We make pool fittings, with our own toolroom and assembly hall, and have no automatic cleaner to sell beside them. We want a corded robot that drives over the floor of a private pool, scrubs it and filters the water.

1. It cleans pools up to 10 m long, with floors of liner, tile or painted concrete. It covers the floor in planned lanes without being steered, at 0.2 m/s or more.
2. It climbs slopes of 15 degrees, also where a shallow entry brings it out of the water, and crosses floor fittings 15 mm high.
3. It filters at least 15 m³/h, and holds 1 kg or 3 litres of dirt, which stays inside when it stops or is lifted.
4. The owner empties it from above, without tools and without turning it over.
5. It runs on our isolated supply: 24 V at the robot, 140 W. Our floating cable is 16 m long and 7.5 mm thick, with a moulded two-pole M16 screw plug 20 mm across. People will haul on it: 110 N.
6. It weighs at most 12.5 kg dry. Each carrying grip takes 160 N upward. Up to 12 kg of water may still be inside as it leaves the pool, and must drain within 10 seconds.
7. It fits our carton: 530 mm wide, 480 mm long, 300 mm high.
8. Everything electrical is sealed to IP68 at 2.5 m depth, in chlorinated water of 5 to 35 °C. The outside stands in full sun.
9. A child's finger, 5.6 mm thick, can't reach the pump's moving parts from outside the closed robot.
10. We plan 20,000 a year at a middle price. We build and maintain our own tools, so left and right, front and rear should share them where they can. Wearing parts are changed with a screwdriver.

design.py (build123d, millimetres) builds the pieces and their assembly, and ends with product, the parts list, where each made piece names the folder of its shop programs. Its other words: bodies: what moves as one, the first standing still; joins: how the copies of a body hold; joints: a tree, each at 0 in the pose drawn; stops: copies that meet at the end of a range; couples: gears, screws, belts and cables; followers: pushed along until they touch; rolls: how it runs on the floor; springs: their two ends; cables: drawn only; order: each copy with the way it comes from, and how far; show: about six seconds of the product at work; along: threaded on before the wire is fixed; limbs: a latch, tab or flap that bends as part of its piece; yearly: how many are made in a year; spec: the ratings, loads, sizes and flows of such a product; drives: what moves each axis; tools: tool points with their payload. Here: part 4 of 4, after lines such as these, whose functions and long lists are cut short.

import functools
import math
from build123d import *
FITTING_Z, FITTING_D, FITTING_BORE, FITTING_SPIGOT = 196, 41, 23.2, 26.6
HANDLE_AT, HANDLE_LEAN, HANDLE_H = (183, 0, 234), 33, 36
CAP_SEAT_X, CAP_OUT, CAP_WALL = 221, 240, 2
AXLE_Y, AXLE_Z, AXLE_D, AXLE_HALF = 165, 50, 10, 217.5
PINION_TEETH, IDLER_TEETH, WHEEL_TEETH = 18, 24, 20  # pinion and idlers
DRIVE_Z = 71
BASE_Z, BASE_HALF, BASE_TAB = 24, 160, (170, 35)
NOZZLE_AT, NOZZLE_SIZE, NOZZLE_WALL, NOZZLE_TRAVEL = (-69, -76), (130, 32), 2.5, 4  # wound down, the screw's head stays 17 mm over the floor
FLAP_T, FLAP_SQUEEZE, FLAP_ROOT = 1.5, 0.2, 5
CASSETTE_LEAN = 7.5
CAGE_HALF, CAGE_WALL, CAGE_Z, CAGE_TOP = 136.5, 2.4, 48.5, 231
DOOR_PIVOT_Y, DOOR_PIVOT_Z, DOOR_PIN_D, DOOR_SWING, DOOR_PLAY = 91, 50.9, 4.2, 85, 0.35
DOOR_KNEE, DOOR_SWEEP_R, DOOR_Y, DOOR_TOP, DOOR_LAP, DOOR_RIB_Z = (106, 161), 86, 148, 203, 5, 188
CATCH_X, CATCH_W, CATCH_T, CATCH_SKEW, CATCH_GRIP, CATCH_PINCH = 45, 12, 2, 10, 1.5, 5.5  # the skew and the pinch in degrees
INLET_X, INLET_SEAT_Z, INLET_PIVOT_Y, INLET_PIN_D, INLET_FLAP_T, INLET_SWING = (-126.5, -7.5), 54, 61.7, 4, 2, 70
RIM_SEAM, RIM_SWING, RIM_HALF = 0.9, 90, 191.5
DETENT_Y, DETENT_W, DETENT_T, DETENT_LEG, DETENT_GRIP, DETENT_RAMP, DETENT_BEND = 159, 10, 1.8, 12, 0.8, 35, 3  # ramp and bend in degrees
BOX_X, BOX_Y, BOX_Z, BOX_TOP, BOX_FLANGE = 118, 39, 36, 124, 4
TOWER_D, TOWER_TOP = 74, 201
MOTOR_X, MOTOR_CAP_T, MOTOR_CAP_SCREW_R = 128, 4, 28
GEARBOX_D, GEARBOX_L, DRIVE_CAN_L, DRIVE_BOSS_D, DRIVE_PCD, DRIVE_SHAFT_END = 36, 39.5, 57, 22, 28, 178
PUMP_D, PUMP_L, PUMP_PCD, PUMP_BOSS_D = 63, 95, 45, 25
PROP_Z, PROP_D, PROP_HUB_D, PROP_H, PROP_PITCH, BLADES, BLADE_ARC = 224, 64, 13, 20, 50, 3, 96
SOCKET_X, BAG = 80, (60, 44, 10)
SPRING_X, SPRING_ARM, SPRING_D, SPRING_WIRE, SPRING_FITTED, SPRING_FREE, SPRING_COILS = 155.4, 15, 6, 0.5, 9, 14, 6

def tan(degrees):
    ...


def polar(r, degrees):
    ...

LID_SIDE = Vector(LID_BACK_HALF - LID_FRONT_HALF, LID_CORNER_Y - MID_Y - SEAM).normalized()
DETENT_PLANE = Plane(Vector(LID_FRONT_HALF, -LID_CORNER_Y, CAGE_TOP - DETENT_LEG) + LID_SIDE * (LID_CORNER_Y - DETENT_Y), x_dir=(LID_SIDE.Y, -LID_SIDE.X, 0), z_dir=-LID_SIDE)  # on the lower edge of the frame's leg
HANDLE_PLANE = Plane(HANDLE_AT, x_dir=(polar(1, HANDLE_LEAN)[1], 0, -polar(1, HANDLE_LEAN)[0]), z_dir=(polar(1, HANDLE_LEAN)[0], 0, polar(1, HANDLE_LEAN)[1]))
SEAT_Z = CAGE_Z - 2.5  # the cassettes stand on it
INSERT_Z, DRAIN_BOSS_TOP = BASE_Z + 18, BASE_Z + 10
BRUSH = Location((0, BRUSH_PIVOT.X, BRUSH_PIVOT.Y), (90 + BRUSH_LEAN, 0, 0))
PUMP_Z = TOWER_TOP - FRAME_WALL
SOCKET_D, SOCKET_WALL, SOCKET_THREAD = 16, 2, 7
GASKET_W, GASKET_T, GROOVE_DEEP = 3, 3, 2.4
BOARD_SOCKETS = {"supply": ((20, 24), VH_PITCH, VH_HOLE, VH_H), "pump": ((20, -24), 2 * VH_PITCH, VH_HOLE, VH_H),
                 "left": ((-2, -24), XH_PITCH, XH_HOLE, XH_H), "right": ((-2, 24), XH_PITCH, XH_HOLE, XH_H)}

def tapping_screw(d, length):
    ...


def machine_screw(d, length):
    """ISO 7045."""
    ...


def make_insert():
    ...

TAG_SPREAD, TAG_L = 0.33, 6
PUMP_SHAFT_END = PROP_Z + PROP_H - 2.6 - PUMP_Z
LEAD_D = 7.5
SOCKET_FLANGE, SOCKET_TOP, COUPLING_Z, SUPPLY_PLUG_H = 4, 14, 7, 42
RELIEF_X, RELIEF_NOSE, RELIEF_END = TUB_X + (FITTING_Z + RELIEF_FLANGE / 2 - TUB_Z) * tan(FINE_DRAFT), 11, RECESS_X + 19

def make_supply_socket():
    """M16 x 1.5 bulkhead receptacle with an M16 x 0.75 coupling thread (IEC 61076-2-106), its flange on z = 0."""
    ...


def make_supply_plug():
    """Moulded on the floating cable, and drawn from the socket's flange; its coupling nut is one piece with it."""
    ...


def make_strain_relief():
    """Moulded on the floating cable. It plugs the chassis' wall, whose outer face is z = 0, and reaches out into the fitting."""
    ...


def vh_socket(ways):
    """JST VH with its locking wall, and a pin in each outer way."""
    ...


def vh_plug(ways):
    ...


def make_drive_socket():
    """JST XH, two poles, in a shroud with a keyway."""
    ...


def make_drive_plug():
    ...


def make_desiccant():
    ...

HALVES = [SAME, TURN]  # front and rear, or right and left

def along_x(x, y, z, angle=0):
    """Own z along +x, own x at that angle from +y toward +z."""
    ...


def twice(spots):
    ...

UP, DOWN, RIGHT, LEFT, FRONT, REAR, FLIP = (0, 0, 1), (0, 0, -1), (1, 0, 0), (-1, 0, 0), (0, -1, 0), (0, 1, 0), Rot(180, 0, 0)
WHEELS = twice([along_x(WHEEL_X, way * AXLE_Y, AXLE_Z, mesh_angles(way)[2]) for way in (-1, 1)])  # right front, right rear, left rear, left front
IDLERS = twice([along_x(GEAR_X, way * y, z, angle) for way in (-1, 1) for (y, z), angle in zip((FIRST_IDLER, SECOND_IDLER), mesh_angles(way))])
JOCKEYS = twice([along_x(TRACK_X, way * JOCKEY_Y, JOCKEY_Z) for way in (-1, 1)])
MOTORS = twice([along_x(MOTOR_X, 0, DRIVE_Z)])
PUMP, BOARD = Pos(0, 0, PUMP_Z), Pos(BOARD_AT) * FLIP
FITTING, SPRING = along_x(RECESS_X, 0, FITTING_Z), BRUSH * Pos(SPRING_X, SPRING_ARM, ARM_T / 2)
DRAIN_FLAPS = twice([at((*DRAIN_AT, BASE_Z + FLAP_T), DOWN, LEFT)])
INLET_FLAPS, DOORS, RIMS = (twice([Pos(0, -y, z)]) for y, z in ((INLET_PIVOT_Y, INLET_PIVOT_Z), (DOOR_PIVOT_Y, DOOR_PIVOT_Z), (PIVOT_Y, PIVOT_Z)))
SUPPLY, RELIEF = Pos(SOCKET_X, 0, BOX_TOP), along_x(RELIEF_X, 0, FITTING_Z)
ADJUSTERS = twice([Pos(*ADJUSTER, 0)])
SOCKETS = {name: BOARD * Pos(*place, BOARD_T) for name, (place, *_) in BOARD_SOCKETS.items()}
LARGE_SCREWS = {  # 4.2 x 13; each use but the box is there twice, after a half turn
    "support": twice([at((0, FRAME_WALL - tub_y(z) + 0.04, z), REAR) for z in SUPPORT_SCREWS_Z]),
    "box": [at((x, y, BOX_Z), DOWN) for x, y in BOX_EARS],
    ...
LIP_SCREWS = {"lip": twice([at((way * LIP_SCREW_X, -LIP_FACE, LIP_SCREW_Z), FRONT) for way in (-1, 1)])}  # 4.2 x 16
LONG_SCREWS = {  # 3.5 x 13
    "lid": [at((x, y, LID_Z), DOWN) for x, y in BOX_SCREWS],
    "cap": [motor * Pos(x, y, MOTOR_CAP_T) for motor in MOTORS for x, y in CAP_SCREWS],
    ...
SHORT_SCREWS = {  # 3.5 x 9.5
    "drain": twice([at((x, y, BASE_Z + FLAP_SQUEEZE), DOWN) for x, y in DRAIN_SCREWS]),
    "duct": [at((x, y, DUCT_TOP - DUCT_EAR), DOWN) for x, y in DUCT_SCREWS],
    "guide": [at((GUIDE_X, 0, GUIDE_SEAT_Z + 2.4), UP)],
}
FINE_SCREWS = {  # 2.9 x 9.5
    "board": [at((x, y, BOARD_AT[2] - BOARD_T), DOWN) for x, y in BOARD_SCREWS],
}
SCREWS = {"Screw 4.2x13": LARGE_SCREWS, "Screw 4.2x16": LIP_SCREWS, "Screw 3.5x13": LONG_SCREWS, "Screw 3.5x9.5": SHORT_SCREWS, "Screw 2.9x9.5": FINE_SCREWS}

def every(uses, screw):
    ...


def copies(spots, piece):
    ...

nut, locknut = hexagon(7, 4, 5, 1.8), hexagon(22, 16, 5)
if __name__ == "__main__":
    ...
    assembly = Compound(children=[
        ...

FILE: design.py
        SUPPLY * make_supply_socket(),  # Supply socket-1
        SUPPLY * Pos(0, 0, -SOCKET_WALL) * FLIP * locknut,  # Locknut-1
        SUPPLY * make_supply_plug(),  # Supply plug-1
        RELIEF * make_strain_relief(),  # Strain relief-1
        SOCKETS["supply"] * vh_socket(2),  # Board socket-1
        SOCKETS["supply"] * vh_plug(2),  # Lead plug-1
        SOCKETS["pump"] * vh_socket(3),  # Pump socket-1
        SOCKETS["pump"] * vh_plug(3),  # Pump plug-1
        *copies([SOCKETS["left"], SOCKETS["right"]], make_drive_socket()),  # Drive socket
        *copies([SOCKETS["left"], SOCKETS["right"]], make_drive_plug()),  # Drive plug
        Pos(0, 0, BOX_Z - GROOVE_DEEP) * make_desiccant(),  # Desiccant-1
        *copies([spot * Pos(0, 0, INSERT_Z) for spot in ADJUSTERS], make_insert()),  # Insert
        *copies([spot * Pos(0, 0, BASE_Z) * FLIP for spot in ADJUSTERS], machine_screw(4, 35)),  # Nozzle screw
        *copies([spot * Pos(0, 0, z) for spot in ADJUSTERS for z in (BASE_Z + NOZZLE_WALL + 0.1, INSERT_Z + NOZZLE_TRAVEL)], nut),  # Nozzle nut
        *copies([motor * Pos(*polar(DRIVE_PCD / 2, 45 + 90 * k), MOTOR_CAP_T) for motor in MOTORS for k in range(4)], machine_screw(3, 10)),  # Gearbox screw
        *copies([Pos(*polar(PUMP_PCD / 2, 45 + 90 * k), TOWER_TOP) for k in range(4)], machine_screw(4, 10)),  # Pump screw
        Pos(0, 0, PROP_Z + PROP_H) * machine_screw(3, 10),  # Propeller screw-1
        *copies(twice([along_x(CAP_SEAT_X, way * AXLE_Y, AXLE_Z) for way in (-1, 1)]), machine_screw(5, 12)),  # Axle screw
        *every(LARGE_SCREWS, tapping_screw(4.2, 13)),  # Screw 4.2x13
        *every(LIP_SCREWS, tapping_screw(4.2, 16)),  # Screw 4.2x16
        *every(LONG_SCREWS, tapping_screw(3.5, 13)),  # Screw 3.5x13
        *every(SHORT_SCREWS, tapping_screw(3.5, 9.5)),  # Screw 3.5x9.5
        *every(FINE_SCREWS, tapping_screw(2.9, 9.5)),  # Screw 2.9x9.5
    ])


# ---------------------------------------------------------------- the product

WHITE, TEAL, GREY, DARK, BLACK, CREAM = "#dcd2d2 plastic", "#2f7492 plastic", "#8e8d8c plastic", "#555557 plastic", "#222224 plastic", "#ece8da plastic"
MADE = {
    "Chassis": ("ABS", DARK), "Base plate": ("ABS", WHITE), "Nozzle": ("ABS", WHITE), "Centre support": ("PP-GF30", DARK), "Drain flap": ("rubber EPDM", WHITE.replace("plastic", "rubber")),
    "Side frame": ("ABS", WHITE), "Flank": ("ASA", WHITE), "Bezel": ("ASA", WHITE), "Grille": ("ASA", "#9b9796 plastic"), "Entry panel": ("ASA", WHITE), "Side panel": ("ASA", WHITE),
    "Handle": ("ASA", TEAL), "Handle liner": ("ASA", TEAL), "Cable fitting": ("ASA", GREY), "Top cover": ("ASA", WHITE), "Outlet grille": ("ASA", WHITE), "Duct": ("ABS", DARK), "Float": ("foam", "white foam"),
    "Cable guide": ("ABS", GREY), "Cable clip": ("acetal (POM)", CREAM), "Track cover": ("ASA", WHITE), "Front cap": ("PP", GREY), "Rear cap": ("PP", GREY), "Pinion": ("acetal (POM)", CREAM), "Idler gear": ("acetal (POM)", GREY),
    "Track wheel": ("acetal (POM)", GREY), "Track idler": ("acetal (POM)", CREAM), "Track": ("TPU", "#969696 rubber"), "Roller end": ("ABS", GREY), "Roller tube": ("PVC", DARK),
    "Foam sleeve": ("foam", "#cfcfcf foam"),  # PVA foam
    "Axle bush": ("PA6", CREAM), "Shaft bush": ("PA6", CREAM), "Axle": ("stainless steel 316", "stainless steel"), "Brush": ("PVC", DARK),
    "Brush blade": ("TPE", "#555557 rubber"),
    "Brush spring": ("stainless steel 304", "stainless steel"),
    "Motor box": ("PP-GF30", BLACK), "Box lid": ("PP-GF30", BLACK), "Gasket": ("rubber NBR", "black rubber"), "Motor cap": ("PP-GF30", BLACK), "Propeller": ("PA6-GF30", CREAM), "Board": ("FR4", "green"),
    "Cage": ("ABS", GREY), "Cage door": ("ABS", GREY), "Cage back": ("ABS", GREY), "Cage floor": ("ABS", GREY), "Inlet flap": ("acetal (POM)", BLACK),
    "Front cloth": ("fabric", "white fabric"), "Back cloth": ("fabric", "white fabric"),  # looped microfibre, which lets the water through
    "Lid frame": ("ASA", TEAL), "Lid rim": ("ASA", WHITE), "Pivot cap": ("ABS", GREY),
    "Lid window": ("PC", "#a3a2a1 plastic"),  # smoke-tinted and see-through
}


def thread(male, d, pitch, start, end, spot=(0, 0)):
    return {"male": male, "d": d, "pitch": pitch, "from": [*spot, start], "to": [*spot, end]}


def stainless(name, **more):
    return {"bought": name, "material": "stainless steel 316", "finish": "stainless steel", **more}


GEAR_MOTOR = "planetary gear motor 36 mm, 24 V, 60 rpm, 3 N m, 1 A, long stainless shaft"  # the shaft is ordered round, 50 long and cross-drilled
PUMP_MOTOR = "brushed DC motor 63 mm, 24 V, 75 W, 2800 rpm, 0.25 N m, ball bearings, stainless shaft"
BOUGHT = {
    "Gearbox": {"bought": GEAR_MOTOR, "material": "steel and zinc", "finish": "steel", "grams": 182, "threads": [thread(False, 3, 0.5, 0, -7, polar(DRIVE_PCD / 2, 45 + 90 * k)) for k in range(4)]},
    "Drive motor": {"bought": GEAR_MOTOR, "material": "zinc steel", "finish": "grey zinc steel", "grams": 215},
    "Drive shaft": stainless(GEAR_MOTOR, grams=22),
    "Pump motor": {"bought": PUMP_MOTOR, "material": "zinc steel", "finish": "grey zinc steel", "grams": 1150, "threads": [thread(False, 4, 0.7, 0, -9, polar(PUMP_PCD / 2, 45 + 90 * k)) for k in range(4)]},
    "Pump shaft": stainless(PUMP_MOTOR, grams=23, threads=[thread(False, 3, 0.5, PUMP_SHAFT_END, PUMP_SHAFT_END - 9)]),
    "Cross pin": stainless("ISO2338 3x16"),  # slid in and out by hand
    "Drive seal": {"bought": "rotary shaft seal 8 x 14 x 4, type A, nbr, stainless spring", "material": "rubber NBR", "finish": "black rubber", "grams": 1},  # two to a shaft, with grease between
    "Pump seal": {"bought": "rotary shaft seal 8 x 19 x 7, twin lip, nbr, stainless spring", "material": "rubber NBR", "finish": "black rubber", "grams": 4},
    "Cap ring": {"bought": "ORING 43x2", "material": "rubber NBR"},
    "Locknut": {"bought": "locknut M16 x 1.5, nylon", "material": "PA6", "finish": "black plastic", "grams": 1.3, "threads": [thread(False, 16, 1.5, 0, 5)]},
    "Supply socket": {"bought": "bulkhead receptacle M16, 2 pins, keyed, screw-locking, IP68, 30 V 10 A, with sealing ring and two potted leads", "material": "PA6", "finish": "black plastic", "grams": 9,
                      "threads": [thread(True, SOCKET_D, 1.5, 0, -SOCKET_THREAD), thread(True, SOCKET_D, 0.75, SOCKET_TOP, SOCKET_FLANGE + 1)]},
    "Supply plug": {"bought": "cable plug M16, 2 poles, keyed, with coupling nut, IP68, 30 V 10 A, moulded on the floating cable", "material": "PA6", "finish": GREY, "grams": 14,
                    "threads": [thread(False, SOCKET_D, 0.75, COUPLING_Z, SOCKET_TOP)]},
    "Strain relief": {"bought": "strain relief sleeve, moulded on the 7.5 mm floating cable", "material": "TPU", "finish": "#555557 rubber", "grams": 22},
    "Board socket": {"bought": "JST VH header, 2 poles, 10 A", "material": "PA6", "finish": "white plastic", "grams": 0.6},
    "Lead plug": {"bought": "JST VH plug, 2 poles, 10 A, latching", "material": "PA6", "finish": "white plastic", "grams": 0.8},
    "Pump socket": {"bought": "JST VH header B2P3-VH, 3 ways without the middle pin, 10 A", "material": "PA6", "finish": "white plastic", "grams": 0.8},
    "Pump plug": {"bought": "JST VH plug, 3 ways, 10 A, latching", "material": "PA6", "finish": "white plastic", "grams": 1.1},
    "Drive socket": {"bought": "JST XH header, 2 poles, 3 A, shrouded", "material": "PA6", "finish": "white plastic", "grams": 0.3},
    "Drive plug": {"bought": "JST XH plug, 2 poles, 3 A, keyed", "material": "PA6", "finish": "white plastic", "grams": 0.3},
    "Desiccant": {"bought": "desiccant bag 20 g", "material": "fabric", "finish": "white fabric", "grams": 20},
    "Insert": {"bought": "INSERT M4x8"},
    "Nozzle screw": stainless("ISO7045 M4x35"),  # with a nylon locking strip that keeps the setting
    "Nozzle nut": stainless("ISO10511 M4"),
    "Gearbox screw": stainless("sealing pan head screw M3 x 10 with O-ring under the head and locking patch", grams=0.9, threads=[thread(True, 3, 0.5, 0, -10)]),
    "Pump screw": stainless("sealing pan head screw M4 x 10 with O-ring under the head and locking patch", grams=2, threads=[thread(True, 4, 0.7, 0, -10)]),
    "Propeller screw": stainless("ISO7045 M3x10"), "Axle screw": stainless("ISO7045 M5x12"),  # both with a locking patch
    **{name: stainless(name.replace("Screw", "TAPPING")) for name in SCREWS},
}


def named(piece, *numbers):
    return [f"{piece}-{n}" for n in numbers]


def screws(use, share=0, shares=1):
    """The copies of one use, or of one of its equal shares."""
    for piece, uses in SCREWS.items():
        if use in uses:
            first, count = sum(len(uses[u]) for u in list(uses)[:list(uses).index(use)]), len(uses[use]) // shares
            return named(piece, *range(first + share * count + 1, first + (share + 1) * count + 1))


def point(spot):
    return list(spot.position)


def hinge(name, spot, axis=RIGHT, **more):
    return {"name": name, "type": "hinge", "on": "frame", "moves": name, "at": point(spot), "axis": list(axis), **more}


SIDES, ENDS = ["right", "left"], ["front", "rear"]
CORNERS = ["right front", "right rear", "left rear", "left front"]
CASSETTE = ["Cage", "Cage back", "Cage floor", "Back cloth", "Lid frame", "Lid window"]
LIFT_OUT = 240
LIFT = [[0, way * polar(1, CASSETTE_LEAN)[1], polar(1, CASSETTE_LEAN)[0]] for way in (-1, 1)]

bodies = {"frame": ["Chassis-1"], "pump": ["Pump shaft-1", "Propeller-1", "Propeller screw-1"], "brush": ["Brush-1", *named("Brush blade", 1, 2)]}
joints = [hinge("pump", PUMP, UP), hinge("brush", BRUSH, range=[0, 3])]
couples, joins, stops, limbs = [], [], [], []
followers = [{"joint": "brush", "between": ["Brush-1", "Idler gear-4"], "toward": -1}]
for k, corner in enumerate(CORNERS):
    n, side = k + 1, corner.split()[0]
    bodies[f"{corner} wheel"] = [f"Track wheel-{n}", f"Roller tube-{n}", f"Foam sleeve-{n}", *named("Roller end", 2 * n - 1, 2 * n), *named("Axle bush", 2 * n - 1, 2 * n), *screws("wheel", k, 4)]
    bodies[f"{corner} inner gear"], bodies[f"{corner} outer gear"], bodies[f"{corner} idler"] = [f"Idler gear-{2 * n - 1}"], [f"Idler gear-{2 * n}"], [f"Track idler-{n}"]
    joints += [hinge(f"{corner} wheel", WHEELS[k]), hinge(f"{corner} inner gear", IDLERS[2 * k]), hinge(f"{corner} outer gear", IDLERS[2 * k + 1]), hinge(f"{corner} idler", JOCKEYS[k])]
    couples += [{"follows": f"{corner} inner gear", "drive": f"{side} drive", "ratio": -PINION_TEETH / IDLER_TEETH, "between": [f"Idler gear-{2 * n - 1}", f"Pinion-{k // 2 + 1}"]},
                {"follows": f"{corner} outer gear", "drive": f"{corner} inner gear", "ratio": -1, "between": named("Idler gear", 2 * n, 2 * n - 1)},
                {"follows": f"{corner} wheel", "drive": f"{corner} outer gear", "ratio": -IDLER_TEETH / WHEEL_TEETH, "between": [f"Track wheel-{n}", f"Idler gear-{2 * n}"]},
                {"follows": f"{corner} idler", "drive": f"{corner} wheel", "between": [f"Track idler-{n}", f"Track wheel-{n}"], "belt": f"Track-{k // 2 + 1}"}]
    joins += [[f"Roller end-{2 * n - 1}", f"Roller tube-{n}", "glue"], [f"Roller end-{2 * n}", f"Roller tube-{n}", "glue"], [f"Foam sleeve-{n}", f"Roller tube-{n}", "press"],
              [f"Axle bush-{2 * n - 1}", f"Track wheel-{n}", "snap"], [f"Axle bush-{2 * n}", f"Roller end-{2 * n}", "snap"]]
for k, (side, end) in enumerate(zip(SIDES, ENDS)):
    n = k + 1
    bodies[f"{side} drive"] = [f"Drive shaft-{n}", f"Cross pin-{n}", f"Pinion-{n}"]
    cassette, rim, door, inlet = (f"{end} {name}" for name in ("cassette", "rim", "door", "inlet flap"))
    across = point(HALVES[k] * Pos(RIGHT))
    against = [-v for v in across]
    bodies[cassette] = [f"{piece}-{n}" for piece in CASSETTE] + named("Pivot cap", 2 * n - 1, 2 * n) + screws("cage", k, 2) + screws("pivot", k, 2)
    bodies[rim], bodies[door], bodies[inlet] = [f"Lid rim-{n}"], [f"Cage door-{n}", f"Front cloth-{n}"], [f"Inlet flap-{n}"]
    bodies[f"{end} nozzle"], bodies[f"{end} nozzle screw"] = [f"Nozzle-{n}"], [f"Nozzle screw-{n}", *named("Nozzle nut", 2 * n - 1, 2 * n)]
    joints += [hinge(f"{side} drive", MOTORS[k]),
               {"name": f"{end} cassette", "type": "slide", "on": "frame", "moves": f"{end} cassette", "at": point(HALVES[k] * Pos(0, NOZZLE_AT[1], SEAT_Z)), "axis": LIFT[k], "range": [0, LIFT_OUT], "comes_out": True,
                "after": {rim: RIM_SWING}, "holds_by": "hand"},  # let go, it drops to its seat; there the rim's hooks lock it
               hinge(rim, RIMS[k], against, on=cassette, range=[0, RIM_SWING], holds_by=[f"Lid rim-{n}", f"Lid frame-{n}"]),
               hinge(door, DOORS[k], across, on=cassette, range=[0, DOOR_SWING], holds_by=[f"Cage door-{n}", f"Lid frame-{n}"],
                     after={rim: RIM_SWING, cassette: LIFT_OUT, f"{end} catch a": CATCH_PINCH, f"{end} catch b": CATCH_PINCH}),
               hinge(inlet, INLET_FLAPS[k], against, on=cassette, range=[0, INLET_SWING], holds_by="load"),
               {"name": f"{end} nozzle", "type": "slide", "on": "frame", "moves": f"{end} nozzle", "at": point(HALVES[k] * Pos(*NOZZLE_AT, BASE_Z)), "axis": list(DOWN), "range": [0, NOZZLE_TRAVEL]},
               {**hinge(f"{end} nozzle screw", ADJUSTERS[k] * Pos(0, 0, BASE_Z), DOWN, range=[0, NOZZLE_TRAVEL / 0.7 * 360]), "on": f"{end} nozzle"}]
    for letter, way in (("a", -1), ("b", 1)):
        x, y, z = DETENT_PLANE.from_local_coords((RIM_SEAM + DETENT_T / 2, DETENT_LEG + 7.5, 0))
        xs, (far, near) = sorted((way * (CATCH_X - 6), way * (CATCH_X + 1))), polar(1, CATCH_SKEW)
        limbs.append({"name": f"{end} catch {letter}", "of": f"Lid frame-{n}", "box": [[xs[0], -DOOR_Y - CATCH_W - 1, DOOR_TOP], [xs[1], 1 - DOOR_Y, CAGE_TOP - 0.5]],
                      "at": point(HALVES[k] * Pos(way * (CATCH_X - CATCH_T), -DOOR_Y - CATCH_W / 2, CAGE_TOP)), "axis": point(HALVES[k] * Pos(near, way * far, 0)), "range": [0, CATCH_PINCH]})
        xs = sorted((way * (x - 3.5), way * (x + 1.6)))
        limbs.append({"name": f"{end} detent {letter}", "of": f"Lid rim-{n}", "box": [[xs[0], y - DETENT_W / 2 - 0.5, CAGE_TOP - DETENT_LEG - 5], [xs[1], y + DETENT_W / 2 + 0.5, z - 3]],
                      "at": point(HALVES[k] * Pos(way * x, y, z)), "axis": point(HALVES[k] * Pos(-LID_SIDE.X, -way * LID_SIDE.Y, 0)), "range": [0, DETENT_BEND]})
        followers.append({"joint": f"{end} detent {letter}", "between": [f"{end} detent {letter}", f"Lid frame-{n}"], "toward": -1})
    limbs.append({"name": f"{end} drain flap", "of": f"Drain flap-{n}", "box": [[-70, -45, -1], [70, -FLAP_ROOT, 3]], "at": point(DRAIN_FLAPS[k] * Pos(0, -FLAP_ROOT, FLAP_T)), "axis": across, "range": [0, 40]})  # opened by the water
    couples.append({"follows": f"{end} nozzle", "drive": f"{end} nozzle screw", "ratio": 0.7 / 360, "between": [f"Insert-{n}", f"Nozzle screw-{n}"]})
    stops += [{"joint": f"{end} cassette", "at": 0, "between": [f"Cage floor-{n}", "Base plate-1"]}, {"joint": f"{end} nozzle", "at": 0, "between": [f"Nozzle-{n}", "Base plate-1"]},
              {"joint": f"{end} nozzle", "at": NOZZLE_TRAVEL, "between": [f"Nozzle nut-{2 * n}", "Base plate-1"]},
              {"joint": rim, "at": 0, "between": [f"Lid rim-{n}", f"Bezel-{n}"]}, {"joint": rim, "at": RIM_SWING, "between": [f"Lid rim-{n}", f"Lid frame-{n}"]},
              {"joint": door, "at": 0, "between": [f"Cage door-{n}", f"Cage-{n}"]}, {"joint": door, "at": DOOR_SWING, "between": [f"Cage door-{n}", f"Cage floor-{n}"]},
              {"joint": inlet, "at": 0, "between": [f"Inlet flap-{n}", f"Cage floor-{n}"]}, {"joint": inlet, "at": INLET_SWING, "between": [f"Inlet flap-{n}", f"Cage back-{n}"]}]
    joins += [[f"Shaft bush-{n}", f"Side frame-{n}", "snap"], [f"Axle-{n}", f"Centre support-{n}", "press"], [f"Front cap-{n}", f"Track cover-{n}", "snap"], [f"Rear cap-{n}", f"Track cover-{n}", "snap"],
              [f"Float-{n}", "Top cover-1", "press"], *([seal, f"Motor cap-{n}", "press"] for seal in named("Drive seal", 2 * n - 1, 2 * n)),
              [f"Insert-{n}", "Base plate-1", "press"],  # knurled, and melted in
              [f"Cage back-{n}", f"Cage-{n}", "weld"], [f"Cage floor-{n}", f"Cage-{n}", "weld"], [f"Front cloth-{n}", f"Cage door-{n}", "glue"], [f"Back cloth-{n}", f"Cage back-{n}", "glue"], [f"Lid window-{n}", f"Lid frame-{n}", "glue"],
              [f"Cage floor-{n}", f"Cage back-{n}", "weld"], [f"Handle liner-{n}", f"Handle-{n}", "weld"], [f"Brush blade-{n}", "Brush-1", "glue"]]
joins += [["Pump seal-1", "Motor box-1", "press"], ["Desiccant-1", "Box lid-1", "press"], ["Outlet grille-1", "Top cover-1", "snap"],
          ["Cable fitting-1", "Entry panel-1", "glue"], ["Strain relief-1", "Chassis-1", "press"], ["Cable clip-1", "Strain relief-1", "snap"]]
PLUGS = {"Lead plug-1": "Board socket-1", "Pump plug-1": "Pump socket-1", "Drive plug-1": "Drive socket-1", "Drive plug-2": "Drive socket-2"}
joins += [join for plug, socket in PLUGS.items() for join in ([socket, "Board-1", "solder"], [plug, socket, "press"])]  # the plugs also latch


def put(parts, way=None, travel=30, **more):
    return {"put": [parts] if isinstance(parts, str) else parts, **({"from": list(way), "travel": travel} if way else {}), **more}


def turned_way(way, k):
    return [-way[0], -way[1], way[2]] if k else list(way)


order = []
motor_unit = [put("Motor box-1"), put("Pump motor-1", DOWN, 220), put(named("Pump screw", 1, 2, 3, 4), UP), put("Pump seal-1", UP, 50), put("Supply socket-1", UP), put("Locknut-1", DOWN, 90)]
motor_unit[1]["put"].append("Pump shaft-1")
motor_unit += [{"group": "board", "steps": [put("Board-1"), put(list(PLUGS.values()), DOWN)]}, put("@board", DOWN, 90), put(screws("board"), DOWN, 90), put(list(PLUGS), DOWN, 80)]
for k, side in enumerate(SIDES):
    n, out = k + 1, turned_way(RIGHT, k)
    motor_unit += [{"group": f"{side} motor", "steps": [put([f"Gearbox-{n}", f"Drive motor-{n}", f"Drive shaft-{n}"]), put(f"Motor cap-{n}", out, 60), put(named("Gearbox screw", *range(4 * n - 3, 4 * n + 1)), out),
                                                        put(f"Drive seal-{2 * n - 1}", out, 55), put(f"Drive seal-{2 * n}", out, 50), put(f"Cap ring-{n}", turned_way(LEFT, k), 115)]},
                   put(f"@{side} motor", out, 125), put(screws("cap", k, 2), out)]
motor_unit += [{"group": "lid", "steps": [put("Box lid-1"), put("Gasket-1", UP), put("Desiccant-1", UP)]}, put("@lid", DOWN), put(screws("lid"), DOWN)]
order += [put("Chassis-1")]
for k in (0, 1):
    out = turned_way(FRONT, k)
    order += [{"group": f"{ENDS[k]} axle", "steps": [put(f"Centre support-{k + 1}"), put(f"Axle-{k + 1}", RIGHT, 240)]}, put(f"@{ENDS[k]} axle", out, 80), put(screws("support", k, 2), turned_way(REAR, k), 20)]
order += [{"group": "motor unit", "steps": motor_unit}, put("@motor unit", DOWN, 230), put(screws("box"), DOWN)]
order += [{"group": "brush", "steps": [put("Brush-1"), put(named("Brush blade", 1, 2), tuple(-Plane(BRUSH).y_dir)), put("Brush spring-1", tuple(Plane(BRUSH).z_dir))]}, put("@brush", DOWN, 60)]
for k, corner in enumerate(CORNERS):
    n, out, back = k + 1, turned_way(RIGHT, k // 2), turned_way(LEFT, k // 2)
    order += [{"group": f"{corner} roller", "steps": [put(f"Roller tube-{n}"), put(f"Foam sleeve-{n}", out, 160), put(f"Roller end-{2 * n - 1}", out), put(f"Roller end-{2 * n}", back), put(f"Axle bush-{2 * n}", back)]},
              put(f"@{corner} roller", out, 230)]
for k, side in enumerate(SIDES):
    n, out = k + 1, turned_way(RIGHT, k)
    order += [{"group": f"{side} frame", "steps": [put(f"Side frame-{n}"), put(f"Shaft bush-{n}", out, 70)]}, put(f"@{side} frame", out, 70), put(screws("frame", k, 2), out, 70),
              put(f"Cross pin-{n}", turned_way(FRONT, k), 20), put(f"Pinion-{n}", out, 55), put(named("Idler gear", 4 * n - 3, 4 * n - 1), out, 55), put(named("Idler gear", 4 * n - 2, 4 * n), out, 55)]
for k, corner in enumerate(CORNERS):
    n, out = k + 1, turned_way(RIGHT, k // 2)
    order += [{"group": f"{corner} wheel", "steps": [put(f"Track wheel-{n}"), put(f"Axle bush-{2 * n - 1}", out)]}, put(f"@{corner} wheel", out, 70), put(screws("wheel", k, 4), out, 70), put(f"Track idler-{n}", out, 45)]
order += [put(f"Track-{n}", in_place="wound") for n in (1, 2)]  # endless, and stretched over the wheels' flanges
order += [{"group": "top", "steps": [put("Top cover-1"), put("Duct-1", DOWN, 50), put(screws("duct"), DOWN, 100), put(named("Float", 1, 2), DOWN, 50),
                                     put("Cable guide-1", DOWN, 60), put(screws("guide"), UP)]}, put("@top", UP, 110),
          put("Propeller-1", UP, 60), put("Propeller screw-1", UP, 60), put("Outlet grille-1", UP)]  # through the duct, whose ring the propeller can't pass
for k, side in enumerate(SIDES):
    n, out, lean = k + 1, turned_way(RIGHT, k), HANDLE_PLANE.z_dir
    steps = [put(["Entry panel-1", "Side panel-1"][k]), {"group": f"{side} handle", "steps": [put(f"Handle-{n}"), put(f"Handle liner-{n}", turned_way(tuple(-lean), k))]},
             put(f"@{side} handle", turned_way(tuple(lean), k)), put(screws("handle", k, 2), turned_way(tuple(-lean), k), 60)]
    steps += [] if k else [put("Cable fitting-1", RIGHT)]
    order += [{"group": f"{side} panel", "steps": steps}, put(f"@{side} panel", out, 80), put(screws("panel", k, 2), out, 50)]
for k, end in enumerate(ENDS):
    n, out, back = k + 1, turned_way(FRONT, k), turned_way(REAR, k)
    order += [put(screws("lip", k, 2), out, 30), {"group": f"{end} bezel", "steps": [put(f"Bezel-{n}"), put(f"Grille-{n}", back, 110), put(screws("grille", k, 2), back, 110)]},
              put(f"@{end} bezel", out, 140), put(screws("chin", k, 2), out, 45), put(screws("deck", k, 2), UP, 60)]
for k in (0, 1):
    n, out = k + 1, turned_way(RIGHT, k)
    order += [put(f"Flank-{n}", out, 80), put(screws("flank", k, 2), out, 50), put(f"Track cover-{n}", out, 70), put(screws("cover", k, 2), out, 45), put(named("Axle screw", 2 * n - 1, 2 * n), out), put([f"Front cap-{n}", f"Rear cap-{n}"], out)]
base = [put("Base plate-1"), put(named("Insert", 1, 2), UP), put(named("Drain flap", 1, 2), DOWN), put(screws("drain"), DOWN)]
for n in (1, 2):
    base += [{"group": f"nozzle {n}", "steps": [put(f"Nozzle-{n}"), put(f"Nozzle screw-{n}", DOWN, 45), put(f"Nozzle nut-{2 * n - 1}", UP, 40)]}, put(f"@nozzle {n}", DOWN, 45), put(f"Nozzle nut-{2 * n}", UP)]
order += [{"group": "base", "steps": base}, put("@base", DOWN, 60), put(screws("base"), DOWN)]
# The floating cable goes in last, plug first, through fitting and chassis; plug and clip are reached through the empty filter wells
order += [put("Supply plug-1", path=[[0, 0, 20], [0, -125, 0], [0, 0, 160]]), put("Strain relief-1", RIGHT, 90), put("Cable clip-1", path=[[0, -25, 0], [-40, 0, 0], [0, -100, 0], [0, 0, 160]])]
for k, end in enumerate(ENDS):
    n, out, back = k + 1, turned_way(FRONT, k), turned_way(REAR, k)
    order += [{"group": f"{end} cassette", "steps": [
        put(f"Cage-{n}"), {"group": f"{end} back", "steps": [put(f"Cage back-{n}"), put(f"Back cloth-{n}", out, 40)]}, put(f"@{end} back", back, 50),
        {"group": f"{end} door", "steps": [put(f"Cage door-{n}"), put(f"Front cloth-{n}", back, 70)]}, put(f"@{end} door", out, 80),
        {"group": f"{end} floor", "steps": [put(f"Cage floor-{n}"), put(f"Inlet flap-{n}", UP)]}, put(f"@{end} floor", DOWN),
        {"group": f"{end} lid", "steps": [put(f"Lid frame-{n}"), put(f"Lid window-{n}", UP), put(f"Lid rim-{n}", DOWN, 60), put(named("Pivot cap", 2 * n - 1, 2 * n), DOWN), put(screws("pivot", k, 2), DOWN)]},
        put(f"@{end} lid", UP, 40), put(screws("cage", k, 2), DOWN)]},
        put(f"@{end} cassette", LIFT[k], LIFT_OUT)]  # with its rim raised, which is then folded down


def lead(d, finish, bend, *corners):
    """A cable along straight runs and bends of that radius."""
    corners = [Vector(c) for c in corners]
    runs = [(b - a).normalized() for a, b in zip(corners, corners[1:])]
    through = [(corners[0], runs[0])]
    for corner, before, after in zip(corners[1:], runs, runs[1:]):
        reach = bend * tan(before.get_angle(after) / 2)
        through += [(corner - before * reach, before), (corner + after * reach, after)]
    return {"d": d, "finish": finish, "through": [["frame", list(spot), list(way)] for spot, way in through + [(corners[-1], runs[-1])]]}


def core(socket, pole, level, *corners):
    """One core, of 0.34 mm2 to a drive motor and else of 1 mm2, from a pole of a plug on the board down to that level and on."""
    _, poles, _, high = BOARD_SOCKETS[socket]
    start = (SOCKETS[socket] * Pos(pole * poles / 2, 0, high)).position
    return lead(1.6 if socket in SIDES else 2.2, "#b0281e plastic" if pole > 0 else "black plastic", 8, start, (start.X, start.Y, level), *corners)


SOCKET_END, DRIVE_TAGS, PUMP_TAGS = BOX_TOP - SOCKET_THREAD, MOTOR_X - GEARBOX_L - DRIVE_CAN_L - TAG_L, PUMP_Z - PUMP_L - TAG_L
DRIVE_TAG_Y, PUMP_TAG_X = TAG_SPREAD * (GEARBOX_D - 0.2), TAG_SPREAD * PUMP_D

# Rails: 24 V, 5.8 A from the isolated poolside supply (left out; its switch is the stop) through the two-core AWG 16 floating cable, its plug, the supply socket on the motor box and the board's 10 A fuse;
#   from the board's regulators 3.3 V, 30 mA for the microcontroller, the gyroscope and the current amplifier, and 5 V, 10 mA for the pump's gate driver.
# Pump motor, 24 V, 4 A, ramped up at 5.8 A at most before the tracks start: MOSFET with freewheel diode, shunt and amplifier; two cores from the plug "pump".
#   It turns anticlockwise, seen from above, so that drag tightens the propeller's screw. Low current means that it is out of the water.
# Right and left drive motors, 24 V, 1 A, limited to 1.4 A: one H-bridge each; two cores each from the plugs "right" and "left". Peaks of current mean an obstacle.
# The board holds the total to 5.8 A, and slows the pump while the drives pull hard.
# Gyroscope and damp probe lie on the board; there are no encoders, brakes or fans.
cables = [
    lead(LEAD_D, "grey rubber", 23, (RELIEF_END, 0, FITTING_Z), (SOCKET_X, 0, FITTING_Z), (SOCKET_X, 0, BOX_TOP + SUPPLY_PLUG_H)),  # the floating cable; its 16 m outside are left out
    core("supply", 1, 86, (SOCKET_X - 14, -24, 86), (SOCKET_X - 1.3, 0, 100), (SOCKET_X - 1.3, 0, SOCKET_END)),
    core("supply", -1, 83, (SOCKET_X - 10, -24, 83), (SOCKET_X + 1.3, 0, 98), (SOCKET_X + 1.3, 0, SOCKET_END)),
    core("pump", 1, 86, (-PUMP_TAG_X, 24, 86), (-PUMP_TAG_X, 0, 86), (-PUMP_TAG_X, 0, PUMP_TAGS)),
    core("pump", -1, 83, (PUMP_TAG_X, 24, 83), (PUMP_TAG_X, 0, 83), (PUMP_TAG_X, 0, PUMP_TAGS)),
    core("right", 1, DRIVE_Z, (-6, -24, DRIVE_Z), (12, -DRIVE_TAG_Y, DRIVE_Z), (DRIVE_TAGS, -DRIVE_TAG_Y, DRIVE_Z)),
    core("right", -1, 64, (-16, -24, 64), (14, DRIVE_TAG_Y, DRIVE_Z), (DRIVE_TAGS, DRIVE_TAG_Y, DRIVE_Z)),
    core("left", 1, 58, (-14, 24, 58), (-14, DRIVE_TAG_Y, DRIVE_Z), (-DRIVE_TAGS, DRIVE_TAG_Y, DRIVE_Z)),
    core("left", -1, 54, (-11, 24, 54), (-11, -DRIVE_TAG_Y, DRIVE_Z), (-DRIVE_TAGS, -DRIVE_TAG_Y, DRIVE_Z)),
]


def at_both_ends(joint, value):
    return {f"{end} {joint}": value for end in ENDS}


product = {
    "name": "Tracked pool cleaning robot",
    "yearly": 20000,
    "pieces": {**{name: {"folder": name.lower().replace(" ", "_"), "material": material, "finish": finish} for name, (material, finish) in MADE.items()}, **BOUGHT},
    "bodies": bodies,
    "joins": joins,
    "joints": joints,
    "stops": stops,
    "couples": couples,
    "limbs": limbs,
    "followers": followers,
    "springs": [{"copy": "Brush spring-1", "from": ["brush", point(SPRING)], "to": ["frame", point(SPRING * Pos(0, 0, SPRING_FITTED))]}],
    "rolls": {"along": list(FRONT), "wheels": [[f"{corner} wheel", f"Foam sleeve-{k + 1}"] for k, corner in enumerate(CORNERS[:2])], "driven_by": "right front wheel"},
    "drives": [*({"joint": f"{side} drive", "by": [f"Gearbox-{k + 1}", f"Drive shaft-{k + 1}"], "rated": 3, "peak": 4, "speed": 300} for k, side in enumerate(SIDES)),
               {"joint": "pump", "by": ["Pump motor-1", "Pump shaft-1"], "rated": 0.25, "peak": 0.36, "speed": 16800}],
    # The payload is the dirt in the cassettes; the reach is that of the floating cable, 16 m
    "tools": [{"on": "Cage floor-1", "at": [0, NOZZLE_AT[1], CAGE_Z], "payload_kg": 0.5}, {"on": "Cage floor-2", "at": [0, -NOZZLE_AT[1], CAGE_Z], "payload_kg": 0.5}],
    "cables": cables,
    "order": order,
    "show": [{"move": {"right drive": -360, "left drive": -360, "pump": 2160, **at_both_ends("inlet flap", 60)}, "seconds": 2, "steady": True},
             {"move": {"right drive": 0, "left drive": 0, "pump": 4320}, "seconds": 1.5, "steady": True},
             {"move": {**at_both_ends("inlet flap", 0), **at_both_ends("rim", RIM_SWING), **at_both_ends("nozzle screw", 1800)}, "seconds": 0.7},
             {"move": at_both_ends("cassette", LIFT_OUT), "seconds": 1},
             {"move": {**at_both_ends("catch a", CATCH_PINCH), **at_both_ends("catch b", CATCH_PINCH)}, "seconds": 0.2},
             {"move": at_both_ends("door", DOOR_SWING), "seconds": 0.9}],
    "spec": {"grams": 11000, "size": [480, 430, 272], "volts": 24, "watts": 140, "ip": 68,
             "loads": [{"on": f"Handle-{n}", "newtons": 160, "way": list(UP), "at": point(half * HANDLE_PLANE.location * Pos(0, 0, HANDLE_H))} for n, half in enumerate(HALVES, 1)]
             + [{"on": "Strain relief-1", "newtons": 110, "way": list(RIGHT), "at": point(FITTING * Pos(0, 0, 10))}, {"on": "Base plate-1", "newtons": 120, "way": list(DOWN)}]},
}
